I am back from a maker of motor inverters who needs one output leg as a single insulated block: a half-bridge power module, two IGBTs in series with a diode across each. They expect to take 200,000 a year.

Their heat sink, busbars and wiring are already drawn, so these faces are fixed:
- Outline 94 x 34 mm, within 0.5 mm.
- Mounting on an earthed, greased sink by two M6 socket-head screws 80 mm apart, with plain 12 mm washers, at 5 N m.
- Three M5 screw terminals in a row at 23 mm pitch, the middle one at the module's centre: output, DC minus, DC plus. Their faces lie 29.5 to 31 mm above the sink. We supply the threads. The screws end 6 to 9 mm below the face and get up to 5 N m. A bar may push or pull a terminal with 100 N.
- Four upright push-on tabs, 2.8 x 0.5 mm, 40 mm from the centre, beyond DC plus. They form two pairs 22 mm apart, with 4.6 mm between the tabs of a pair. At least 6 mm must stand free. A receptacle takes 53 N, on or off.

Rating is the 100 A, 1,200 V class, on a 600 V link. Insulation to the sink must hold 2.5 kV AC for a minute. Neighbouring power terminals need 9 mm through air and 18 mm over the surface; live metal outside needs 14 mm over the surface to the mounting screws. Each transistor may have 0.3 K/W at most from junction to mounting face.

It works in a closed cabinet, so water and dust don't matter, but anything that can burn must meet UL 94 V-0. Mass stays under 190 g. Factory cost should not pass €14, chips included.

We have our own electronics assembly hall and toolroom, and the usual suppliers: castings, mouldings, pressings, machined and extruded parts, circuit boards, ceramics, springs, plating, potting materials, semiconductors and standard hardware.

---

## What the drive puts into the block

1. **Forces.** With the usual T = 0.2·F·d, an M6 screw at 5 N m pulls 5/(0.2 × 0.006) = 4,200 N, and an M5 screw 5/(0.2 × 0.005) = 5,000 N. Neither may rest on plastic. Bar and receptacle forces must not reach a solder joint.

2. **Chips and heat.** I buy 1,200 V, 100 A chips: a 10 mm square IGBT and a 7 mm square diode per switch. They lose 95 W and 30 W, so the module sheds 2 × 125 = 250 W downwards.

## Getting 250 W into the sink

3. **A copper base, 31.6 x 91.6 x 3 mm, nickel plated.** Aluminium would be lighter, but it expands about 16 ppm/K more than alumina, against 10 for copper, and the solder has to take that difference. A 5 mm copper base would add 50 g and bring the module to 217 g, over the limit. Soldering draws the base hollow, so it is first bowed 0.25 mm toward the sink; the screws flatten what remains.

4. **Alumina 0.38 mm thick between 0.3 mm copper foils.** With heat spreading at 45° and 0.1 mm solder films, the IGBT's path adds up, in K/W, as silicon 0.02, solder 0.03, foils 0.01, alumina 0.13 and base 0.04: about 0.23. Aluminium nitride would nearly remove the alumina's share but costs several times as much. The limit is 0.3, so the cost target decides for alumina.

5. **Two tiles, 28 x 30 mm, not one of 28 x 62.** Over 100 K the mismatch at the end of a long tile is 31 mm × 10 ppm × 100 = 0.031 mm; at the end of a short one it is half that. Both substrates are identical. One is turned 180°, which brings each collector under its own end terminal.

6. **Width is the tight dimension.** Emitter copper 9, gap 1, collector 12, gap 1 and control copper 3 make 26 mm. That leaves 1 mm of bare ceramic at each edge, inside a room 30 mm wide. Eight aluminium wires of 0.4 mm join each IGBT to its emitter copper, and six join each diode.

7. **A raised copper bridge, 5.6 x 1 mm, joins the two switches.** A flat strap would cross the gap between the tiles less than 1 mm above the earthed base. The bridge's crest clears the base by 5.5 mm.

## Bolted bars above soldered feet

8. **Terminal strips soldered straight to the substrates.** The alternative is terminals moulded into a frame and joined by bond wires. That needs a bonding ledge beside the ceramic, and only 1 mm is free on each side.

9. **Pads folded after the hood is on.** Pads folded beforehand would need openings over 13 mm square in the roof, with nothing left to hold a nut. So each 13 x 1 mm strip of nickel-plated copper-iron passes upright through a slot, an M5 nut drops into its hexagonal pocket, and the strip is folded over it. The nut is a special one, 5.9 mm high with full hexagonal faces. The screw draws the nut up against the pad and clamps no plastic. A well under the nut ends 11 mm below the pad's face.

10. **The hood carries the bar's force.** Shoulders on the strip bear under the slot's sleeve on about 4 mm²: 100/4 = 25 MPa on a pull. The pad rests on a ridge with about 9 mm² of flat: 100/9 = 11 MPa on a push. An S-bend between leg and foot takes up errors of height.

11. **Cross grooves 6 mm deep between the terminals.** The pads stand 23 − 13 = 10 mm apart, and a flat top would give little more than that over the surface. Down, across and up the groove it is about 20 mm.

## Tabs that stand beyond the ceramic

12. **Each pair of tabs is moulded into a holder that stands on the base.** The tabs are 9 mm beyond the tile's end, so they need leads in any case. Two lugs pass a receptacle's push into the holder: 53/(2 × 1.6 × 0.5) = 33 MPa. On a pull, the holder's glue and the shoulder's roof, 0.15 mm above, hold it.

13. **Twisted, silicone-insulated leads** run from the control copper to the tabs. The long pair crosses the bridge and is glued to its crest. Twisting keeps most of the load current's field out of the gate loop.

## Closing it without squeezing plastic

14. **One hood of PBT-GF30 V0.** A frame and lid would add a moulding and a joint. The roof is 1.5 mm thick and the outermost walls 2 mm above the base's rim, with 1° of draft outside. The body's end walls are 1 mm, to leave room for the M6 washers. Everything pulls in one direction, so the mould needs no slides.

15. **Brass bushes take the M6 screws.** Clamped directly, a 12 mm washer would load the hood with 4,200/80 = 52 MPa for years, and it would creep. The bush's collar stands on copper, and its flange stays 0.15 mm above the hood's floor.

16. **Silicone sealant and gel.** A 0.3 mm bead round the base's rim bonds the hood and keeps the liquid gel in. It cures neutrally, so no acid reaches the copper. The gel stands 15 mm above the sink face and covers the terminals' S-bends by 1 mm. Air above lets it swell.

## Making, at 200,000 a year

- Hood: injection moulding.
- Tab holders: moulded round the tabs, which lie edgewise in the mould.
- Base: pierced, blanked, bowed, holes reamed, nickel plated.
- Terminals and bridge: progressive die, bent at 1.2 thicknesses inside radius, nickel plated.
- Tabs: brass, progressive die, tips bevelled, tin plated.
- Bushes: cold headed, knurled, pierced, nickel plated.
- Nuts: turned from 8 mm hexagon bar, faces left unchamfered, tapped, zinc plated.
- Tiles: alumina tape, fired and ground.
- Substrate copper: blanked, deburred, then bonded to the tiles in a jig in a furnace; corners are round.
- Bond wires: shaped from the spool by a wedge bonder.
- Bought: chips, lead wire.

## Order of assembly

1. Bond copper to both faces of the tiles.
2. Solder the chips on and bond the wires.
3. Solder the substrates to the base, and the bridge and upright terminals to the substrates, in one jig, pinned in the fixing holes.
4. Glue in the tab holders; solder the leads and fix the long pair.
5. Lay the sealant, lower the hood, press in the bushes, cure under a weight.
6. Pour the gel through the 3 mm ports in the nut wells, and cure. The four unused tab slots vent the air.
7. Drop in the nuts, fold the pads, test.

## Against the brief

- **Outline and height:** met; 94 x 34 mm, terminal faces at 30.5 mm, where 29.5 to 31 is allowed.
- **M6 mounting:** pitch met at 80 mm. Torque met on paper: the collar puts 4,200/30 = 140 MPa on half-hard copper, which yields at about 250. A centred 12 mm washer reaches to 34 mm from the module's centre and clears the body's end wall by 34 − 33.45 = 0.55 mm. With end walls of 1.5 mm instead of 1, round the same room, only 0.05 mm would be left, which is less than a moulding's usual tolerance.
- **M5 pitch and screw depth:** met; 23 mm, and 11 mm deep for screws that reach 9.
- **M5 torque:** met on paper at 5 N m. The 6.5 mm pad hole forgives folding errors but would leave a standard nut's chamfered face a ring of 17 mm² at most: 5,000/17 = 290 MPa or more, above the yield of half-hard copper. The special nut's full hexagon bears on a pad of the harder strip that the bar force calls for: 5,000/(55 − 33) = 227 MPa, against a yield of about 380. A standard nut would also load a corner of the plastic pocket with an estimated 133 MPa, against a strength of 144. Drawn up to the pad, it would have 4.2 mm of its height in the pocket; the special nut has 5.4, which makes 133 × 4.2/5.4 = 103 MPa. Both pad and pocket are to be tested.
- **Bar force, 100 N:** 25 and 11 MPa at the bearing faces while the bar keeps the pad level. If the bar can tilt, a pull also bends the strip at its fold with 100 × 6/(13 × 1²/6) = 277 MPa. Half-hard copper yields at about 250, so the terminals are of hard copper-iron strip, C19400, which yields at about 380 MPa. A trial fold must show that it doesn't crack at 1.2 thicknesses. The whole clinch is to be tested.
- **Tabs:** size and place met; 2.8 x 0.5 mm, 7.5 mm free of the 6 needed. As a free column the blade buckles at 90 N, against 53 N. The holder's glue under a 53 N pull on one tab is to be tested; the roof is its backstop.
- **100 A, 1,200 V:** the chips are of that class. Below the pads, the narrowest terminal section, 9.6 mm², carries 10.4 A/mm²; the bridge carries 100/5.6 = 18. The bond wires carry most: 100/(8 × 0.126) = 99 A/mm² at an IGBT, and 133 in the six at a diode. C19400 conducts only about 60% as well as pure copper, so the terminals give off 1/0.6 = 1.7 times the heat of copper ones. Heating is to be tested.
- **2.5 kV insulation:** to be tested.
- **Air and surface paths:** met; 10 mm (least 9) and about 20 mm (least 18) between terminals, about 17 mm (least 14) from the nearest tab to a screw's washer.
- **0.3 K/W:** estimated at 0.23; to be tested.
- **V-0:** the PBT is a V-0 grade, but a rating holds only down to its listed thickness, and the hood's rim is 0.9 mm, the tab holders' skin beside the tabs only 0.4. That listing and the silicones' ratings are to be confirmed.
- **Mass:** met; 167 g, under 190.
- **€14:** not costed. Alumina, identical substrates and a single hood without slides serve it.
- **Accepted limits:** the module is not hermetic and cannot be repaired.

## What comes next

1. Make the trial fold in C19400. A crack at 1.2 thicknesses would hold up the release.
2. Run the other tests named above.
3. Before release, cost the module against €14, chips included, and confirm the V-0 ratings. Thicker plastic at the rim and tabs, or another grade, is needed if the PBT isn't listed down to 0.4 mm.

design.py (build123d, millimetres) builds the pieces and their assembly, and ends with product, the parts list, where each made piece names the folder of its shop programs. Its other words: bodies: what moves as one, the first standing still; joins: how the copies of a body hold; order: each copy with the way it comes from, and how far; stands: false if it is held, hung or bolted down; mounted: what a wall, door or bench holds; set: formed after fitting; part_of: the larger machine; in_place: wound, tied or threaded where it sits; yearly: how many are made in a year; spec: the ratings, loads, sizes and flows of such a product; tools: tool points with their payload; harnesses: wires and cables with their ends, holds and runs, cut to length.

FILE: design.py
"""Dual IGBT half-bridge module, 1200 V 100 A. Terminal 3 (DC plus) and the control tabs lie toward -y."""
from functools import cache
from math import atan, degrees

from build123d import *
from build123d.topology import topo_explore_connected_faces


# Mating faces: module 34, M5 terminals, flat quick-connect tabs 2.8 x 0.5
WIDTH, LENGTH = 34, 94
FIXING_PITCH, FIXING_D = 80, 6.4
TERMINAL_PITCH = 23
NUT_D, NUT_AF, NUT_H = 5, 8, 5.9
TAB_W, TAB_T = 2.8, 0.5

# Baseplate: earthed through the heat sink and its screws; ceramic and gel insulate the circuit from it
BASE_W, BASE_L, BASE_T, BASE_R = 31.6, 91.6, 3, 1.5
BASE_HOLE = 7.5  # reamed H7
BASE_BOW = 0.25  # toward the sink, between the fixings, before soldering draws 0.1 to 0.2 of it out

# Case; sizes in plan hold at the rim
DRAFT, EDGE_R = 1, 0.9
RIM_Z, FLOOR_Z, SHOULDER_Z, GROOVE_Z, TOP_Z = 1.8, 4, 22, 23, 29
BODY_L, RECESS_W, GROOVE_W = 67, 13.2, 5.2  # a 12 mm washer clears the body's end by 0.55
WALL, END_WALL, SIDE_WALL, RECESS_WALL, INSIDE_R = 1.5, 1, 2, 1, 0.4
GLUE_GAP, COLLAR_PLAY = 0.3, 0.2
SLOT_PLAY, SLOT_END_PLAY, TAB_PLAY = 0.1, 0.3, 0.15
SLOT_MOUTH, FUNNEL_H = 0.8, 2  # lead-in at the inner end of a terminal's slot
TAB_MOUTH = 0.45  # play at the inner end of a tab's slot, its lead-in
POCKET_AF, POCKET_DEPTH, POCKET_R, BORE_DRAFT = 8.2, 6, 0.3, 0.5
BOSS_WALL, SLEEVE_L, SLEEVE_W, RIB = 1.9, 16.6, 4.1, 1.1
BOSS_Z = GROOVE_Z - WALL
FULCRUM_W = 2.4  # ridge under the root of each pad
WELL_D, WELL_Z = 5.6, 19.5  # its floor is 11 under the pad's face: a screw may reach 6 to 10
PORT_D = 3  # in each well's floor, for the gel's nozzle and level probe

# Mounting bush
FLANGE_D, FLANGE_T, MOUTH_R = 11, 0.8, 0.6
COLLAR_D, SPIGOT_L, LEAD_IN = 9.7, 2.7, 0.25
FLANGE_GAP = 0.15  # over the case's floor, so that the collar always seats first
COLLAR_H = FLOOR_Z - BASE_T + FLANGE_GAP
PRESS_FIT = 0.1  # over the crests of the spigot's knurl, which is drawn plain
BUSH_BORE = FIXING_D + 0.15  # as headed; nickel and the press fit close it toward FIXING_D

# Substrates: alumina between copper foils; places count from the middle of the far tile
FOIL_T, TILE_T, FOIL_R = 0.3, 0.38, 0.5
TILE_W, TILE_L, TILE_Y, GAP = 28, 30, 16, 1
FOIL_W, FOIL_L = TILE_W - 2 * GAP, TILE_L - 2 * GAP
EMITTER_W, EMITTER_L = 9, 20.5
ISLAND_W, ISLAND_L = 3, 5
EMITTER_AT = ((EMITTER_W - FOIL_W) / 2, (EMITTER_L - FOIL_L) / 2)
ISLAND_X = (FOIL_W - ISLAND_W) / 2
GATE_Y = EMITTER_L - (FOIL_L + ISLAND_L) / 2
SENSE_Y = GATE_Y - ISLAND_L - GAP
TILE_Z = BASE_T + FOIL_T
FOIL_Z = TILE_Z + TILE_T
COPPER_Z = FOIL_Z + FOIL_T

# Chips and bond wires; a loop is (x on the island, x on the chip, height)
IGBT, DIODE = "IGBT chip 1200 V 100 A 95 W", "fast diode chip 1200 V 100 A 30 W"  # watts: the loss of each in use
IGBT_SIDE, DIODE_SIDE, CHIP_T = 10, 7, 0.2
IGBT_AT, DIODE_AT = (3, 1), (1.5, -9)
POWER_BOND_D, POWER_LOOP = 0.4, (-6.4, 3, 2.2)
GATE_BOND_D, GATE_LOOP = 0.3, (11.6, 5.8, 1.2)
IGBT_BONDS, DIODE_BONDS, BOND_PITCH = 8, 6, 1
BOND_FOOT, BOND_R, BOND_SQUASH = 1.2, 0.8, 0.03
TOP_METAL = 0.04
GUARD_RING, GATE_PAD = 0.5, 2.2
GATE_AT = (GATE_LOOP[1] + BOND_FOOT / 2 - IGBT_AT[0], GATE_Y - IGBT_AT[1])

# Power terminals
STRIP_T = 1
BEND = 1.2  # inside radius of all bent strip, in thicknesses: the bends lie along the rolling direction
PAD, PAD_HOLE, PAD_R, PAD_Z = 13, 6.5, 1.2, 30.5
LEG, FOLD_R = (PAD - STRIP_T) / 2, BEND * STRIP_T
FOLD_Z = PAD_Z - STRIP_T - FOLD_R
FOOT_L, END_HEEL, MIDDLE_HEEL, MIDDLE_SHIFT = 5, 7.5, 12, 9
LOOP_Y, LOW_ARM_Z, HIGH_ARM_Z, SKEW_INSET = -5, 9, 13.5, 2.2  # S-bend between foot and leg
STOP_W, STOP_H, STOP_R = 20, 4.5, 0.5  # shoulders that bear under the slot's sleeve

# Bridge from the upper emitter to the lower collector
BRIDGE_W, BRIDGE_T, BRIDGE_L, BRIDGE_X = 5.6, 1, 17, 9.9
BRIDGE_SPAN, BRIDGE_RISE = 7.5, 4.5

# Control tabs, moulded in pairs into holders that stand between baseplate and roof
PAIR_X, TAB_PITCH, TAB_Y, TAB_Z = 11, 4.6, -40, 29.5
TAB_TIP, TAB_HOLE, TAB_HOLE_Z = 0.6, 1.2, 27.6
TAB_EDGE = 0.25  # thickness left at the tip between the bevels of both faces
TAB_JOG, TAB_JOG_Z = 0.4, (18.6, 19.8)
TAB_LUG_W, TAB_LUG_Z = 6, (17, 18.2)
TAB_TAIL_Z, TAB_EYE, TAB_EYE_Z = 9.3, 1.5, 11  # solder eye for the lead
HOLDER_W, HOLDER_L, HOLDER_X, HOLDER_R = 6.5, 8.6, 0.3, 0.25  # X: its middle, outward from the pair's
HOLDER_WEB, HOLDER_HEAD_Z, HOLDER_PLAY = 1.3, 16, 0.15
HOLDER_TOP_Z = SHOULDER_Z - WALL - HOLDER_PLAY
SCAR_DEPTH, SCAR_H, SCAR_Z = 0.5, 1.8, 17.7  # groove that keeps the scar of the mould's gate off the case's wall

# Gel and control leads
GEL_Z, LEAD_Z = 15, 11
LEAD_FORKS, LEAD_PART_Y = (-25, 7), -31  # where the upper and the lower pair meet, and where both part again
LEAD_LENGTHS = ((9, 15, 6), (17, 11, 7, 31))  # gate, emitter and the twisted stretches, of each pair
LEAD_TAIL = 7

FIXINGS = [(0, side * FIXING_PITCH / 2) for side in (-1, 1)]
TERMINALS = [Location((0, TERMINAL_PITCH * (1 - k), 0), (0, 0, 90 * k)) for k in range(3)]  # 1 output, 2 minus, 3 plus
SWITCHES = [Location((0, -TILE_Y, 0), (0, 0, 180)), Location((0, TILE_Y, 0))]  # upper, lower
HOLDERS = [Location((side * PAIR_X, TAB_Y, 0), (0, 0, 90 - 90 * side)) for side in (-1, 1)]  # upper, lower
TAB_PAIR = PolarLocations(TAB_PITCH / 2, 2).locations  # in a holder: gate outside, emitter inside
BOND_ROWS = [at[1] + (k - (count - 1) / 2) * BOND_PITCH for at, count in ((IGBT_AT, IGBT_BONDS), (DIODE_AT, DIODE_BONDS)) for k in range(count)]


def stepped_body(z, wall=0, side_wall=0, recess_wall=0, length=BODY_L):
    """Body, three terminal blocks and four shoulders, rising from z; with walls, the room inside them."""
    width, middle = WIDTH - 2 * side_wall, TERMINAL_PITCH - GROOVE_W
    end = (length - middle) / 2 - GROOVE_W
    shoulder = (width - RECESS_W) / 2 - recess_wall
    with BuildPart() as body:
        with BuildSketch(Plane.XY.offset(z)):
            Rectangle(width, length - 2 * wall)
        extrude(amount=GROOVE_Z - wall - z, taper=DRAFT)
        with BuildSketch(Plane.XY.offset(z)):
            Rectangle(width, middle - 2 * wall)
            with GridLocations(0, length - end, 1, 2):
                Rectangle(width, end - 2 * wall)
        extrude(amount=TOP_Z - wall - z, taper=DRAFT)
        with BuildSketch(Plane.XY.offset(z)):
            with GridLocations(width - shoulder, 0, 2, 1):
                Rectangle(shoulder, LENGTH - 2 * side_wall)
        extrude(amount=SHOULDER_Z - wall - z, taper=DRAFT)
    return body.part


def corners(body, hollow):
    """The sharp edges of a body above its underside, hollow or outward ones."""
    def sharp(edge):
        a, b = (Face(face).normal_at(edge @ 0.5) for face in topo_explore_connected_faces(edge, body))
        return a.get_angle(b) > 45
    underside = body.faces().sort_by(Axis.Z)[0].edges()
    return [e for e in body.edges() if e not in underside and sharp(e) and e.is_interior == hollow]


def fold_room():
    """The top of a terminal's slot, whose inner wall turns into the fulcrum at the radius of the fold."""
    inner, outer, crest = LEG - STRIP_T / 2 - SLOT_PLAY, LEG + STRIP_T / 2 + SLOT_PLAY, PAD_Z - STRIP_T
    with BuildPart() as room:
        with BuildSketch(Plane.YZ):
            Polygon((0, crest), (inner - FOLD_R, crest), (inner - FOLD_R, FOLD_Z), (outer, FOLD_Z), (outer, PAD_Z), (0, PAD_Z), align=None)
            with Locations((inner - FOLD_R, FOLD_Z)):
                Circle(FOLD_R, mode=Mode.SUBTRACT)
        extrude(amount=PAD / 2 + SLOT_END_PLAY, both=True)
    return room.part


@cache
def case_outside():
    fold = fold_room()
    with BuildPart() as outside:
        with BuildSketch(Plane.XY.offset(RIM_Z)):
            Rectangle(WIDTH, LENGTH)
        extrude(amount=FLOOR_Z - RIM_Z, taper=DRAFT)
        add(stepped_body(RIM_Z))
        fillet(corners(outside.part, hollow=True), INSIDE_R)
        fillet(corners(outside.part, hollow=False), EDGE_R)
        # Fulcrums: each pad is folded over its ridge and rests on it, with room beyond to bend it past square
        with BuildSketch(Plane.XY.offset(TOP_Z)):
            with Locations(*TERMINALS), Locations((0, LEG - STRIP_T / 2)):
                Rectangle(PAD, FULCRUM_W, align=(Align.CENTER, Align.MAX))
        extrude(amount=PAD_Z - STRIP_T - TOP_Z, taper=DRAFT)
        with Locations(*TERMINALS):
            add(fold, mode=Mode.SUBTRACT)
        # Nut pockets, and wells for the screws' tips
        with BuildSketch(Plane.XY.offset(PAD_Z - STRIP_T)) as pockets:
            with Locations(*TERMINALS):
                RegularPolygon(POCKET_AF / 2, 6, major_radius=False)
            fillet(pockets.vertices(), POCKET_R)
        extrude(amount=TOP_Z - POCKET_DEPTH - PAD_Z + STRIP_T, taper=BORE_DRAFT, mode=Mode.SUBTRACT)
        with BuildSketch(Plane.XY.offset(TOP_Z - POCKET_DEPTH)):
            with Locations(*TERMINALS):
                Circle(WELL_D / 2)
        extrude(amount=WELL_Z - TOP_Z + POCKET_DEPTH, taper=DRAFT, mode=Mode.SUBTRACT)
    return outside.part


@cache
def case_room():
    roof = Plane(origin=(0, 0, TOP_Z - WALL), x_dir=(1, 0, 0), z_dir=(0, 0, -1))
    with BuildPart() as room:
        add(stepped_body(BASE_T, WALL, SIDE_WALL, RECESS_WALL, BODY_L + 2 * (WALL - END_WALL)))
        fillet(corners(room.part, hollow=False), INSIDE_R)
        # Bosses round the pockets and wells, sleeves round the slots, and ribs that tie both to the walls
        with BuildSketch(Plane.XY.offset(TOP_Z - WALL)):
            with Locations(*TERMINALS):
                RegularPolygon(POCKET_AF / 2 + BOSS_WALL, 6, major_radius=False)
                Rectangle(WIDTH, RIB)
                Rectangle(RIB, WIDTH)
                with Locations((0, LEG)):
                    RectangleRounded(SLEEVE_L, SLEEVE_W, INSIDE_R)
                    RectangleRounded(STOP_W + 2 * SLOT_END_PLAY, 2 * STRIP_T, INSIDE_R)
        extrude(amount=BOSS_Z - TOP_Z + WALL, taper=BORE_DRAFT, mode=Mode.SUBTRACT)
        with BuildSketch(roof):
            with Locations(*TERMINALS):
                Circle(WELL_D / 2 + WALL)
        extrude(amount=TOP_Z - WELL_Z, taper=DRAFT, mode=Mode.SUBTRACT)
    return room.part


@cache
def rebate():
    """Room for the baseplate and the sealant; the case stands on the recesses' floors, which leaves the bead its gap."""
    with BuildPart() as room:
        with BuildSketch(Plane.XY.offset(RIM_Z)):
            RectangleRounded(BASE_W + 2 * GLUE_GAP, BASE_L + 2 * GLUE_GAP, BASE_R)
        extrude(amount=BASE_T + GLUE_GAP - RIM_Z, taper=DRAFT)
        with BuildSketch(Plane.XY.offset(BASE_T)):
            with GridLocations(0, LENGTH, 1, 2):
                Rectangle(RECESS_W + 2 * GLUE_GAP, LENGTH - BODY_L + 2 * GLUE_GAP)
        extrude(amount=GLUE_GAP, mode=Mode.SUBTRACT)
    return room.part


def terminal_slot():
    """A close guide for the leg, with a funnel below that finds the upright pad."""
    length, width, throat_z = PAD + 2 * SLOT_END_PLAY, STRIP_T + 2 * SLOT_PLAY, BOSS_Z + FUNNEL_H
    with BuildPart() as slot:
        with BuildSketch(Plane.XY.offset(FOLD_Z)):
            Rectangle(length, width)
        extrude(amount=BOSS_Z - FOLD_Z, taper=-BORE_DRAFT)
        with BuildSketch(Plane.XY.offset(BOSS_Z)):
            Rectangle(length + 2 * (SLOT_MOUTH - SLOT_PLAY), STRIP_T + 2 * SLOT_MOUTH)
        with BuildSketch(Plane.XY.offset(throat_z)):
            Rectangle(length, width)
        loft()
    return slot.part


def make_case():
    slot = terminal_slot()
    with BuildPart() as case:
        add(case_outside())
        add(case_room(), mode=Mode.SUBTRACT)
        add(rebate(), mode=Mode.SUBTRACT)
        with BuildSketch(Plane.XY.offset(BASE_T)):
            with Locations(*FIXINGS):
                Circle(COLLAR_D / 2 + COLLAR_PLAY)
        extrude(amount=FLOOR_Z - BASE_T, mode=Mode.SUBTRACT)
        with BuildSketch(Plane.XY.offset(WELL_Z)):
            with Locations(*TERMINALS):
                Circle(PORT_D / 2)
        extrude(amount=-WALL, mode=Mode.SUBTRACT)
        with Locations(*TERMINALS), Locations((0, LEG)):
            add(slot, mode=Mode.SUBTRACT)
        # Slots for the tabs, funnelled from inside; the four empty ones vent the air above the gel
        depth = WALL + INSIDE_R
        with BuildSketch(Plane.XY.offset(SHOULDER_Z - depth)):
            with GridLocations(2 * PAIR_X, 2 * abs(TAB_Y), 2, 2), GridLocations(TAB_PITCH, 0, 2, 1):
                Rectangle(TAB_T + 2 * TAB_MOUTH, TAB_W + 2 * TAB_MOUTH)
        extrude(amount=depth + WALL / 2, taper=degrees(atan((TAB_MOUTH - TAB_PLAY) / depth)), mode=Mode.SUBTRACT)
    return case.part


def make_baseplate():
    """As it lies on the sink, where the two screws have sprung the rest of its bow flat."""
    with BuildPart() as base:
        with BuildSketch():
            RectangleRounded(BASE_W, BASE_L, BASE_R)
            with Locations(*FIXINGS):
                Circle(BASE_HOLE / 2, mode=Mode.SUBTRACT)
        extrude(amount=BASE_T)
    return base.part


def make_sealant():
    """The bead of neutral-curing silicone adhesive, as the case spreads it round the baseplate's rim."""
    baseplate = plate(BASE_W, BASE_L, BASE_T, BASE_R)
    with BuildPart() as bead:
        add(rebate())
        add([baseplate, case_room()], mode=Mode.SUBTRACT)
    return bead.part


def make_bush():
    """The collar stands on the baseplate and carries the screw's load past the plastic."""
    with BuildPart() as bush:
        for d, z, h in ((BASE_HOLE + PRESS_FIT, -SPIGOT_L, SPIGOT_L), (COLLAR_D, 0, COLLAR_H), (FLANGE_D, COLLAR_H, FLANGE_T)):
            with BuildSketch(Plane.XY.offset(z)):
                Circle(d / 2)
            extrude(amount=h)
        chamfer(bush.edges().sort_by(Axis.Z)[0], LEAD_IN)
        fillet(bush.edges().sort_by(Axis.Z)[-1], FLANGE_T / 2)
        Hole(BUSH_BORE / 2)
        fillet(bush.edges().group_by(Axis.Z)[-1].sort_by(SortBy.LENGTH)[0], MOUTH_R)
    return bush.part


def plate(width, length, thickness, radius=0):
    with BuildPart() as flat:
        with BuildSketch() as outline:
            Rectangle(width, length)
            if radius:
                fillet(outline.vertices(), radius)
        extrude(amount=thickness)
    return flat.part


def make_power_tile():
    return plate(TILE_W, TILE_L, TILE_T)


# The copper of the substrates is blanked, deburred and bonded in a locating jig, not etched afterwards
def make_back_foil():
    return plate(FOIL_W, FOIL_L, FOIL_T, FOIL_R)


def make_emitter_island():
    return plate(EMITTER_W, EMITTER_L, FOIL_T, FOIL_R)


def make_control_island():
    return plate(ISLAND_W, ISLAND_L, FOIL_T, FOIL_R)


def make_collector_island():
    with BuildPart() as island:
        with BuildSketch() as outline:
            Rectangle(FOIL_W, FOIL_L)
            with Locations(EMITTER_AT):
                Rectangle(EMITTER_W + 2 * GAP, EMITTER_L + 2 * GAP, mode=Mode.SUBTRACT)
            with Locations((ISLAND_X, GATE_Y), (ISLAND_X, SENSE_Y)):
                Rectangle(ISLAND_W + 2 * GAP, ISLAND_L + 2 * GAP, mode=Mode.SUBTRACT)
            fillet(outline.vertices(), FOIL_R)
        extrude(amount=FOIL_T)
    return island.part


def make_igbt_chip():
    """Its underside is the collector."""
    return plate(IGBT_SIDE, IGBT_SIDE, CHIP_T - TOP_METAL)


def make_emitter_pad():
    with BuildPart() as pad:
        with BuildSketch():
            Rectangle(IGBT_SIDE - 2 * GUARD_RING, IGBT_SIDE - 2 * GUARD_RING)
            with Locations(GATE_AT):
                Rectangle(GATE_PAD + GAP, GATE_PAD + GAP, mode=Mode.SUBTRACT)
        extrude(amount=TOP_METAL)
    return pad.part


def make_gate_pad():
    return plate(GATE_PAD, GATE_PAD, TOP_METAL)


def make_diode_chip():
    """Its underside is the cathode."""
    return plate(DIODE_SIDE, DIODE_SIDE, CHIP_T - TOP_METAL)


def make_anode_pad():
    return plate(DIODE_SIDE - 2 * GUARD_RING, DIODE_SIDE - 2 * GUARD_RING, TOP_METAL)


def loop_points(d, loop):
    """Corners (x, z) of a bond wire: a foot on the island, ramps of 45 degrees, a foot on the chip."""
    start, end, height = loop
    way, z = (1 if end > start else -1), d / 2 - BOND_SQUASH
    return [(start, z), (start + way * BOND_FOOT, z), (start + way * (BOND_FOOT + height), z + height),
            (end - way * (BOND_FOOT + height - CHIP_T), z + height), (end - way * BOND_FOOT, z + CHIP_T), (end, z + CHIP_T)]


def bond_wire(d, loop):
    with BuildPart() as wire:
        with BuildLine(Plane.XZ) as path:
            FilletPolyline(*loop_points(d, loop), radius=BOND_R)
        with BuildSketch(Plane(path.line @ 0, x_dir=(0, 0, 1), z_dir=path.line % 0)):
            Circle(d / 2)
        sweep()
    return wire.part


def make_power_bond():
    return bond_wire(POWER_BOND_D, POWER_LOOP)


def make_control_bond():
    return bond_wire(GATE_BOND_D, GATE_LOOP)


def bent_strip(plane, points, thickness, width):
    """Strip bent along a middle line."""
    with BuildPart() as strip:
        with BuildSketch(plane):
            with BuildLine():
                FilletPolyline(*points, radius=(BEND + 0.5) * thickness)
            trace(line_width=thickness)
        extrude(amount=width / 2, both=True)
    return strip.part


def terminal_path(heel):
    """Corners (y, z) of a terminal's middle line: foot, S-bend that takes up expansion and tolerance, leg, pad."""
    foot_z, pad_z = COPPER_Z + STRIP_T / 2, PAD_Z - STRIP_T / 2
    return [(heel - FOOT_L, foot_z), (heel, foot_z), (heel, LOW_ARM_Z), (LOOP_Y, LOW_ARM_Z), (LOOP_Y, HIGH_ARM_Z),
            (LEG, HIGH_ARM_Z), (LEG, pad_z), (-PAD / 2, pad_z)]


def symmetric(side):
    """An outline, anticlockwise from its lower left corner, from the corners of its right side."""
    left = [(-u, v) for u, v in side]
    return [left[0], *side, *left[:0:-1]]


def terminal_side(bottom, top):
    """Corners (x, z) of a terminal's right edge, with its shoulder."""
    return [(PAD / 2, bottom), (PAD / 2, BOSS_Z - STOP_H), (STOP_W / 2, BOSS_Z - STOP_H), (STOP_W / 2, BOSS_Z), (PAD / 2, BOSS_Z), (PAD / 2, top)]


def terminal(heel, shift):
    """The case is clinched between shoulders and pad, and so takes a busbar's pull and push. The foot lies aside by shift."""
    parting_z = (LOW_ARM_Z + HIGH_ARM_Z) / 2
    skew = [(0, -PAD), (0, LOOP_Y + SKEW_INSET), (shift, heel - FOOT_L), (shift, heel + STRIP_T)]
    with BuildPart() as strip:
        with BuildSketch(Plane.XZ) as outline:
            Polygon(*symmetric(terminal_side(parting_z, PAD_Z)), align=None)
            fillet(outline.vertices().filter_by_position(Axis.Y, HIGH_ARM_Z, FOLD_Z), STOP_R)
        extrude(amount=PAD, both=True)
        with BuildSketch():
            Polygon(*[(x + way * PAD / 2, y) for way in (1, -1) for x, y in skew[::way]], align=None)
        extrude(amount=parting_z)
        add(bent_strip(Plane.YZ, terminal_path(heel), STRIP_T, LENGTH), mode=Mode.INTERSECT)
        fillet(strip.edges().filter_by(Axis.Z).group_by(Axis.Z)[-1], PAD_R)
        fillet(strip.edges().filter_by(Axis.Z).group_by(Axis.Z)[0], PAD_R)
        with Locations((0, 0, PAD_Z)):
            Hole(PAD_HOLE / 2, STRIP_T)
    return strip.part


def make_end_terminal():
    return terminal(END_HEEL, 0)


def make_middle_terminal():
    return terminal(MIDDLE_HEEL, MIDDLE_SHIFT)


def bridge_path():
    half = [(BRIDGE_SPAN / 2, BRIDGE_T / 2 + BRIDGE_RISE), (BRIDGE_SPAN / 2, BRIDGE_T / 2), (BRIDGE_L / 2, BRIDGE_T / 2)]
    return [(-y, z) for y, z in reversed(half)] + half


def make_bridge():
    with BuildPart() as bridge:
        add(bent_strip(Plane.YZ, bridge_path(), BRIDGE_T, BRIDGE_W))
        fillet(bridge.edges().filter_by(Axis.Z).group_by(Axis.Z)[0], FOIL_R)
    return bridge.part


def tab_path():
    """Corners (x, z) of a tab's middle line; the tail is joggled toward the holder's middle, clear of the case's wall."""
    return [(-TAB_JOG, TAB_TAIL_Z), (-TAB_JOG, TAB_JOG_Z[0]), (0, TAB_JOG_Z[1]), (0, TAB_Z)]


def tab_outline():
    """Corners (y, z) of a tab: tail, two lugs that key it in the holder, blade."""
    (low, high), half = TAB_LUG_Z, TAB_W / 2
    return symmetric([(half, TAB_TAIL_Z), (half, low), (TAB_LUG_W / 2, low), (TAB_LUG_W / 2, high), (half, high),
                      (half, TAB_Z - TAB_TIP), (half - TAB_TIP, TAB_Z)])


@cache
def make_control_tab():
    with BuildPart() as tab:
        with BuildSketch(Plane.YZ) as outline:
            Polygon(*tab_outline(), align=None)
            fillet(outline.vertices(), TAB_T / 2)
            with Locations((0, TAB_HOLE_Z)):
                Circle(TAB_HOLE / 2, mode=Mode.SUBTRACT)
            with Locations((0, TAB_EYE_Z)):
                Circle(TAB_EYE / 2, mode=Mode.SUBTRACT)
        extrude(amount=TAB_W, both=True)
        add(bent_strip(Plane.XZ, tab_path(), TAB_T, WIDTH), mode=Mode.INTERSECT)
        with BuildSketch(Plane.XZ):
            Polygon((TAB_EDGE / 2, TAB_Z), (TAB_T / 2, TAB_Z - TAB_TIP), (TAB_T / 2, TAB_Z), align=None)
            mirror(about=Plane.YZ)
        extrude(amount=TAB_W, both=True, mode=Mode.SUBTRACT)
    return tab.part


def holder_body():
    """Foot, web and head; the baseplate takes a receptacle's push through it, and the roof its pull."""
    bottom = (Align.CENTER, Align.MIN)
    with BuildPart() as body:
        with BuildSketch(Plane.XZ) as section:
            for x, z, width, height in ((HOLDER_X, BASE_T, HOLDER_W, WALL), (0, BASE_T, HOLDER_WEB, HOLDER_HEAD_Z - BASE_T),
                                        (HOLDER_X, HOLDER_HEAD_Z, HOLDER_W, HOLDER_TOP_Z - HOLDER_HEAD_Z)):
                with Locations((x, z)):
                    Rectangle(width, height, align=bottom)
            fillet(section.vertices(), HOLDER_R)
            with Locations((HOLDER_X + HOLDER_W / 2, SCAR_Z)):
                RectangleRounded(2 * SCAR_DEPTH, SCAR_H, HOLDER_R, mode=Mode.SUBTRACT)
        extrude(amount=HOLDER_L / 2, both=True, taper=BORE_DRAFT)
    return body.part


def make_tab_holder():
    with BuildPart() as holder:
        add(holder_body())
        add([at * make_control_tab() for at in TAB_PAIR], mode=Mode.SUBTRACT)
    return holder.part


def make_nut():
    """Its faces are left unchamfered, so that the whole hexagon bears on the pad."""
    with BuildPart() as nut:
        with BuildSketch():
            RegularPolygon(NUT_AF / 2, 6, major_radius=False)
            Circle(NUT_D / 2, mode=Mode.SUBTRACT)
        extrude(amount=NUT_H)
    return nut.part


def make_gel(bedded):
    """Silicone gel up to its level, round all that is bedded in it; the air above lets it swell."""
    # It also closes round the control leads, whose room is not cut out
    with BuildPart() as gel:
        add(case_room())
        split(bisect_by=Plane.XY.offset(GEL_Z), keep=Keep.BOTTOM)
        add(bedded, mode=Mode.SUBTRACT)
    return gel.part


def control_leads(k):
    """Gate and emitter-sense pair of the upper (k = 0) or lower (k = 1) switch, twisted a turn in 10."""
    x, along, ends, runs, wires = (2 * k - 1) * PAIR_X, [0, -1, 0], {}, [], []
    for j, (net, island_y, colour) in enumerate((("G", GATE_Y, "red"), ("E", SENSE_Y, "black"))):
        island = Pos(0, ISLAND_L / 4) * SWITCHES[k] * Pos(ISLAND_X + ISLAND_W / 4, island_y, COPPER_Z)
        eye = Pos(0, TAB_W / 2) * HOLDERS[k] * TAB_PAIR[j] * Pos(-TAB_JOG, 0, TAB_EYE_Z)
        ends[f"{net} island"] = {"on": f"Control island-{2 * k + j + 1}", "by": "solder", "at": [*island.position], "out": [0, -0.5, 1]}
        ends[f"{net} tab"] = {"on": f"Control tab-{2 * k + j + 1}", "by": "solder", "at": [*eye.position], "out": [0, 1, 0]}
        runs += [[f"{net} island", LEAD_LENGTHS[k][j], "meet"], ["part", LEAD_TAIL, f"{net} tab"]]
        wires.append([f"{net}{k + 1}", f"{net} island.1", f"{net} tab.1", f"AWG26 silicone 3 kV {colour}", 0.2])
    holds = {"meet": {"at": [x, LEAD_FORKS[k], LEAD_Z], "along": along}, "part": {"at": [x, LEAD_PART_Y, LEAD_Z], "along": along}}
    twisted = ["meet", *LEAD_LENGTHS[k][2:], "part"]
    if k:  # a dab of the neutral-curing silicone keeps the long pair in place over the bridge until the gel has set
        holds["dab"] = {"by": "glue", "on": "Bridge-1", "at": [x, 0, LEAD_Z], "along": along}
        twisted.insert(2, "dab")
    return {"name": ("Upper", "Lower")[k] + " control leads", "after": "@tab pair 2", "ends": ends, "holds": holds,
            "runs": [*runs, {"via": twisted, "cover": "twisted"}], "wires": wires}


def put(*names):
    return {"put": list(names), "from": [0, 0, 1], "travel": 45}


def copies(name, count, k=0):
    """Names of the k-th set of count copies."""
    return [f"{name}-{k * count + n + 1}" for n in range(count)]


# The films of tin-silver solder, and of neutral sealant under the tab holders and the case's seats, are joins without thickness
joins, groups = [], []
for k in range(2):
    foil, tile, collector, emitter, igbt, diode, holder = (f"{name}-{k + 1}" for name in (
        "Back foil", "Power tile", "Collector island", "Emitter island", "IGBT chip", "Diode chip", "Tab holder"))
    emitter_pad, gate_pad, anode_pad = (f"{name} pad-{k + 1}" for name in ("Emitter", "Gate", "Anode"))
    islands, gate_bonds, pair = copies("Control island", 2, k), copies("Control bond wire", 2, k), copies("Control tab", 2, k)
    bonds = copies("Power bond wire", len(BOND_ROWS), k)
    joins += [[copper, tile, "braze"] for copper in (foil, collector, emitter, *islands)]
    joins += [[chip, collector, "solder"] for chip in (igbt, diode)]
    joins += [[foil, "Baseplate-1", "solder"], [holder, "Baseplate-1", "glue"]]
    joins += [[wire, pad, "weld"] for n, wire in enumerate(bonds) for pad in (emitter_pad if n < IGBT_BONDS else anode_pad, emitter)]
    joins += [[wire, pad, "weld"] for wire, *pads in zip(gate_bonds, (gate_pad, emitter_pad), islands) for pad in pads]
    joins += [[holder, tab, "overmould"] for tab in pair]
    groups += [{"group": f"switch {k + 1}", "steps": [put(foil), put(tile), put(collector, emitter, *islands),
                                                       put(igbt, emitter_pad, gate_pad), put(diode, anode_pad), put(*bonds, *gate_bonds)]},
               {"group": f"tab pair {k + 1}", "steps": [put(*pair), put(holder)]}]
joins += [["End terminal-1", "Collector island-2", "solder"], ["Middle terminal-1", "Emitter island-2", "solder"],
          ["End terminal-2", "Collector island-1", "solder"],
          ["Bridge-1", "Emitter island-1", "solder"], ["Bridge-1", "Collector island-2", "solder"],
          ["Case-1", "Baseplate-1", "glue"], ["Sealant-1", "Baseplate-1", "glue"], ["Sealant-1", "Case-1", "glue"],
          ["Gel-1", "Case-1", "glue"], ["Bush-1", "Baseplate-1", "press"], ["Bush-2", "Baseplate-1", "press"]]

if __name__ == "__main__":
    power_bond, control_bond, end_terminal = make_power_bond(), make_control_bond(), make_end_terminal()
    back_foils = [at * Pos(0, 0, BASE_T) * make_back_foil() for at in SWITCHES]
    power_tiles = [at * Pos(0, 0, TILE_Z) * make_power_tile() for at in SWITCHES]
    collectors = [at * Pos(0, 0, FOIL_Z) * make_collector_island() for at in SWITCHES]
    emitters = [at * Pos(*EMITTER_AT, FOIL_Z) * make_emitter_island() for at in SWITCHES]
    control_islands = [at * Pos(ISLAND_X, y, FOIL_Z) * make_control_island() for at in SWITCHES for y in (GATE_Y, SENSE_Y)]
    igbts = [at * Pos(*IGBT_AT, COPPER_Z) * make_igbt_chip() for at in SWITCHES]
    diodes = [at * Pos(*DIODE_AT, COPPER_Z) * make_diode_chip() for at in SWITCHES]
    on_chip = Pos(0, 0, CHIP_T - TOP_METAL)
    emitter_pads = [chip.location * on_chip * make_emitter_pad() for chip in igbts]
    gate_pads = [chip.location * on_chip * Pos(*GATE_AT) * make_gate_pad() for chip in igbts]
    anode_pads = [chip.location * on_chip * make_anode_pad() for chip in diodes]
    power_bonds = [at * Pos(0, y, COPPER_Z) * power_bond for at in SWITCHES for y in BOND_ROWS]
    control_bonds = [at * Pos(0, y, COPPER_Z) * control_bond for at in SWITCHES for y in (GATE_Y, SENSE_Y)]
    holders = [at * make_tab_holder() for at in HOLDERS]
    tabs = [at * place * make_control_tab() for at in HOLDERS for place in TAB_PAIR]  # 4 and 5: upper gate and emitter; 6 and 7: lower
    end_terminals = [at * end_terminal for at in TERMINALS[::2]]
    middle_terminal = TERMINALS[1] * make_middle_terminal()
    bridge = Pos(BRIDGE_X, 0, COPPER_Z) * make_bridge()
    gel = make_gel([*back_foils, *power_tiles, *collectors, *emitters, *control_islands, *igbts, *diodes,
                    *emitter_pads, *gate_pads, *anode_pads, *power_bonds, *control_bonds,
                    *holders, *tabs, *end_terminals, middle_terminal, bridge])
    assembly = Compound(children=[
        Location() * make_baseplate(),  # Baseplate-1
        *back_foils,  # Back foil
        *power_tiles,  # Power tile
        *collectors,  # Collector island
        *emitters,  # Emitter island
        *control_islands,  # Control island
        *igbts,  # IGBT chip
        *diodes,  # Diode chip
        *emitter_pads,  # Emitter pad
        *gate_pads,  # Gate pad
        *anode_pads,  # Anode pad
        *power_bonds,  # Power bond wire
        *control_bonds,  # Control bond wire
        *holders,  # Tab holder
        *tabs,  # Control tab
        *end_terminals,  # End terminal
        middle_terminal,  # Middle terminal-1
        bridge,  # Bridge-1
        Location() * make_sealant(),  # Sealant-1
        Location() * make_case(),  # Case-1
        *[Pos(*at, BASE_T) * make_bush() for at in FIXINGS],  # Bush
        Location() * gel,  # Gel-1
        *[at * Pos(0, 0, TOP_Z - POCKET_DEPTH) * make_nut() for at in TERMINALS],  # Nut
    ])

product = {
    "name": "Dual IGBT half-bridge module",
    "yearly": 200000,
    "part_of": "motor inverter",
    "pieces": {
        "Case": {"folder": "case", "material": "PBT-GF30 V0", "finish": "#d6d3bd plastic"},
        "Tab holder": {"folder": "tab_holder", "material": "PBT-GF30 V0", "finish": "#d6d3bd plastic"},
        # Baseplate, bridge and tabs are of half-hard strip, the terminals of hard strip
        "Baseplate": {"folder": "baseplate", "material": "copper OFHC", "finish": "nickel"},
        "Bush": {"folder": "bush", "material": "brass C260", "finish": "nickel"},
        "End terminal": {"folder": "end_terminal", "material": "copper C19400", "finish": "nickel", "set": True},
        "Middle terminal": {"folder": "middle_terminal", "material": "copper C19400", "finish": "nickel", "set": True},
        "Control tab": {"folder": "control_tab", "material": "brass C260", "finish": "tin"},
        "Bridge": {"folder": "bridge", "material": "copper ETP", "finish": "nickel"},
        "Power tile": {"folder": "power_tile", "material": "ceramic Al2O3", "finish": "white ceramic"},
        "Back foil": {"folder": "back_foil", "material": "copper OFHC", "finish": "copper"},
        "Collector island": {"folder": "collector_island", "material": "copper OFHC", "finish": "copper"},
        "Emitter island": {"folder": "emitter_island", "material": "copper OFHC", "finish": "copper"},
        "Control island": {"folder": "control_island", "material": "copper OFHC", "finish": "copper"},
        "Power bond wire": {"folder": "power_bond_wire", "material": "aluminium 1350", "finish": "aluminium"},
        "Control bond wire": {"folder": "control_bond_wire", "material": "aluminium 1350", "finish": "aluminium"},
        "Sealant": {"folder": "sealant", "material": "silicone", "finish": "clear"},  # neutral-curing (alkoxy)
        "Gel": {"folder": "gel", "material": "silicone gel", "finish": "clear"},
        "IGBT chip": {"bought": IGBT, "material": "crystal silicon", "finish": "dark grey", "grams": 0.04},
        "Emitter pad": {"bought": IGBT, "material": "aluminium 1350", "finish": "aluminium"},
        "Gate pad": {"bought": IGBT, "material": "aluminium 1350", "finish": "aluminium"},
        "Diode chip": {"bought": DIODE, "material": "crystal silicon", "finish": "dark grey", "grams": 0.02},
        "Anode pad": {"bought": DIODE, "material": "aluminium 1350", "finish": "aluminium"},
        "Nut": {"folder": "nut", "material": "steel 1215", "finish": "zinc steel"},  # M5, turned from hexagon bar
    },
    "bodies": {"module": ["Baseplate-1"]},
    "joins": joins,
    "harnesses": [control_leads(0), control_leads(1)],
    "order": [
        *groups,  # the bonder shapes each wire in place, from its spool
        put("Baseplate-1"),
        put("@switch 1"),  # one soldering jig, pinned in the fixing holes, places tiles, bridge and terminals
        put("@switch 2"),
        put("Bridge-1"),
        put("End terminal-1", "Middle terminal-1", "End terminal-2"),  # pads still upright; the jig holds legs and shoulders
        put("@tab pair 1"),
        put("@tab pair 2"),
        {"put": ["Sealant-1"], "in_place": "poured"},  # dispensed as a bead
        put("Case-1"),
        put(*copies("Bush", 2)),
        {"put": ["Gel-1"], "in_place": "poured"},  # through the ports in the wells
        put(*copies("Nut", 3)),  # then the pads are folded over them
    ],
    "stands": False,
    "mounted": ["Baseplate-1"],
    "spec": {
        "size": [LENGTH, WIDTH, PAD_Z], "grams": 167, "amps": 100, "watts_lost": 250,
        "volts": 1200,  # blocking voltage; the DC link is about 600
        "ka": 0.4,  # for 10 microseconds, until the inverter's driver turns the gate off; the fuse is the inverter's too
        "cooling": "baseplate on an earthed heat sink", "ip": 0,
        "mates": [["Baseplate-1", "module 34"], *[[nut, "M5"] for nut in copies("Nut", 3)],
                  *[[tab, "flat tab 2.8"] for tab in copies("Control tab", 4)]],
        "loads": [{"on": "Bush-1", "newtons": 4200, "way": [0, 0, -1]},  # an M6 screw at 5 N m
                  *[{"on": on, "newtons": 100, "way": [0, 0, z]} for on in ("End terminal-2", "Middle terminal-1") for z in (-1, 1)],  # a busbar
                  *[{"on": "Control tab-1", "newtons": 53, "way": [0, 0, z]} for z in (-1, 1)]],  # a receptacle, on and off
        "swap": {"pull": [0, 0, 1], "grip": "Case-1", "release": "screws", "live": False, "tools": True},  # the fitter's two M6 and three M5
    },
}
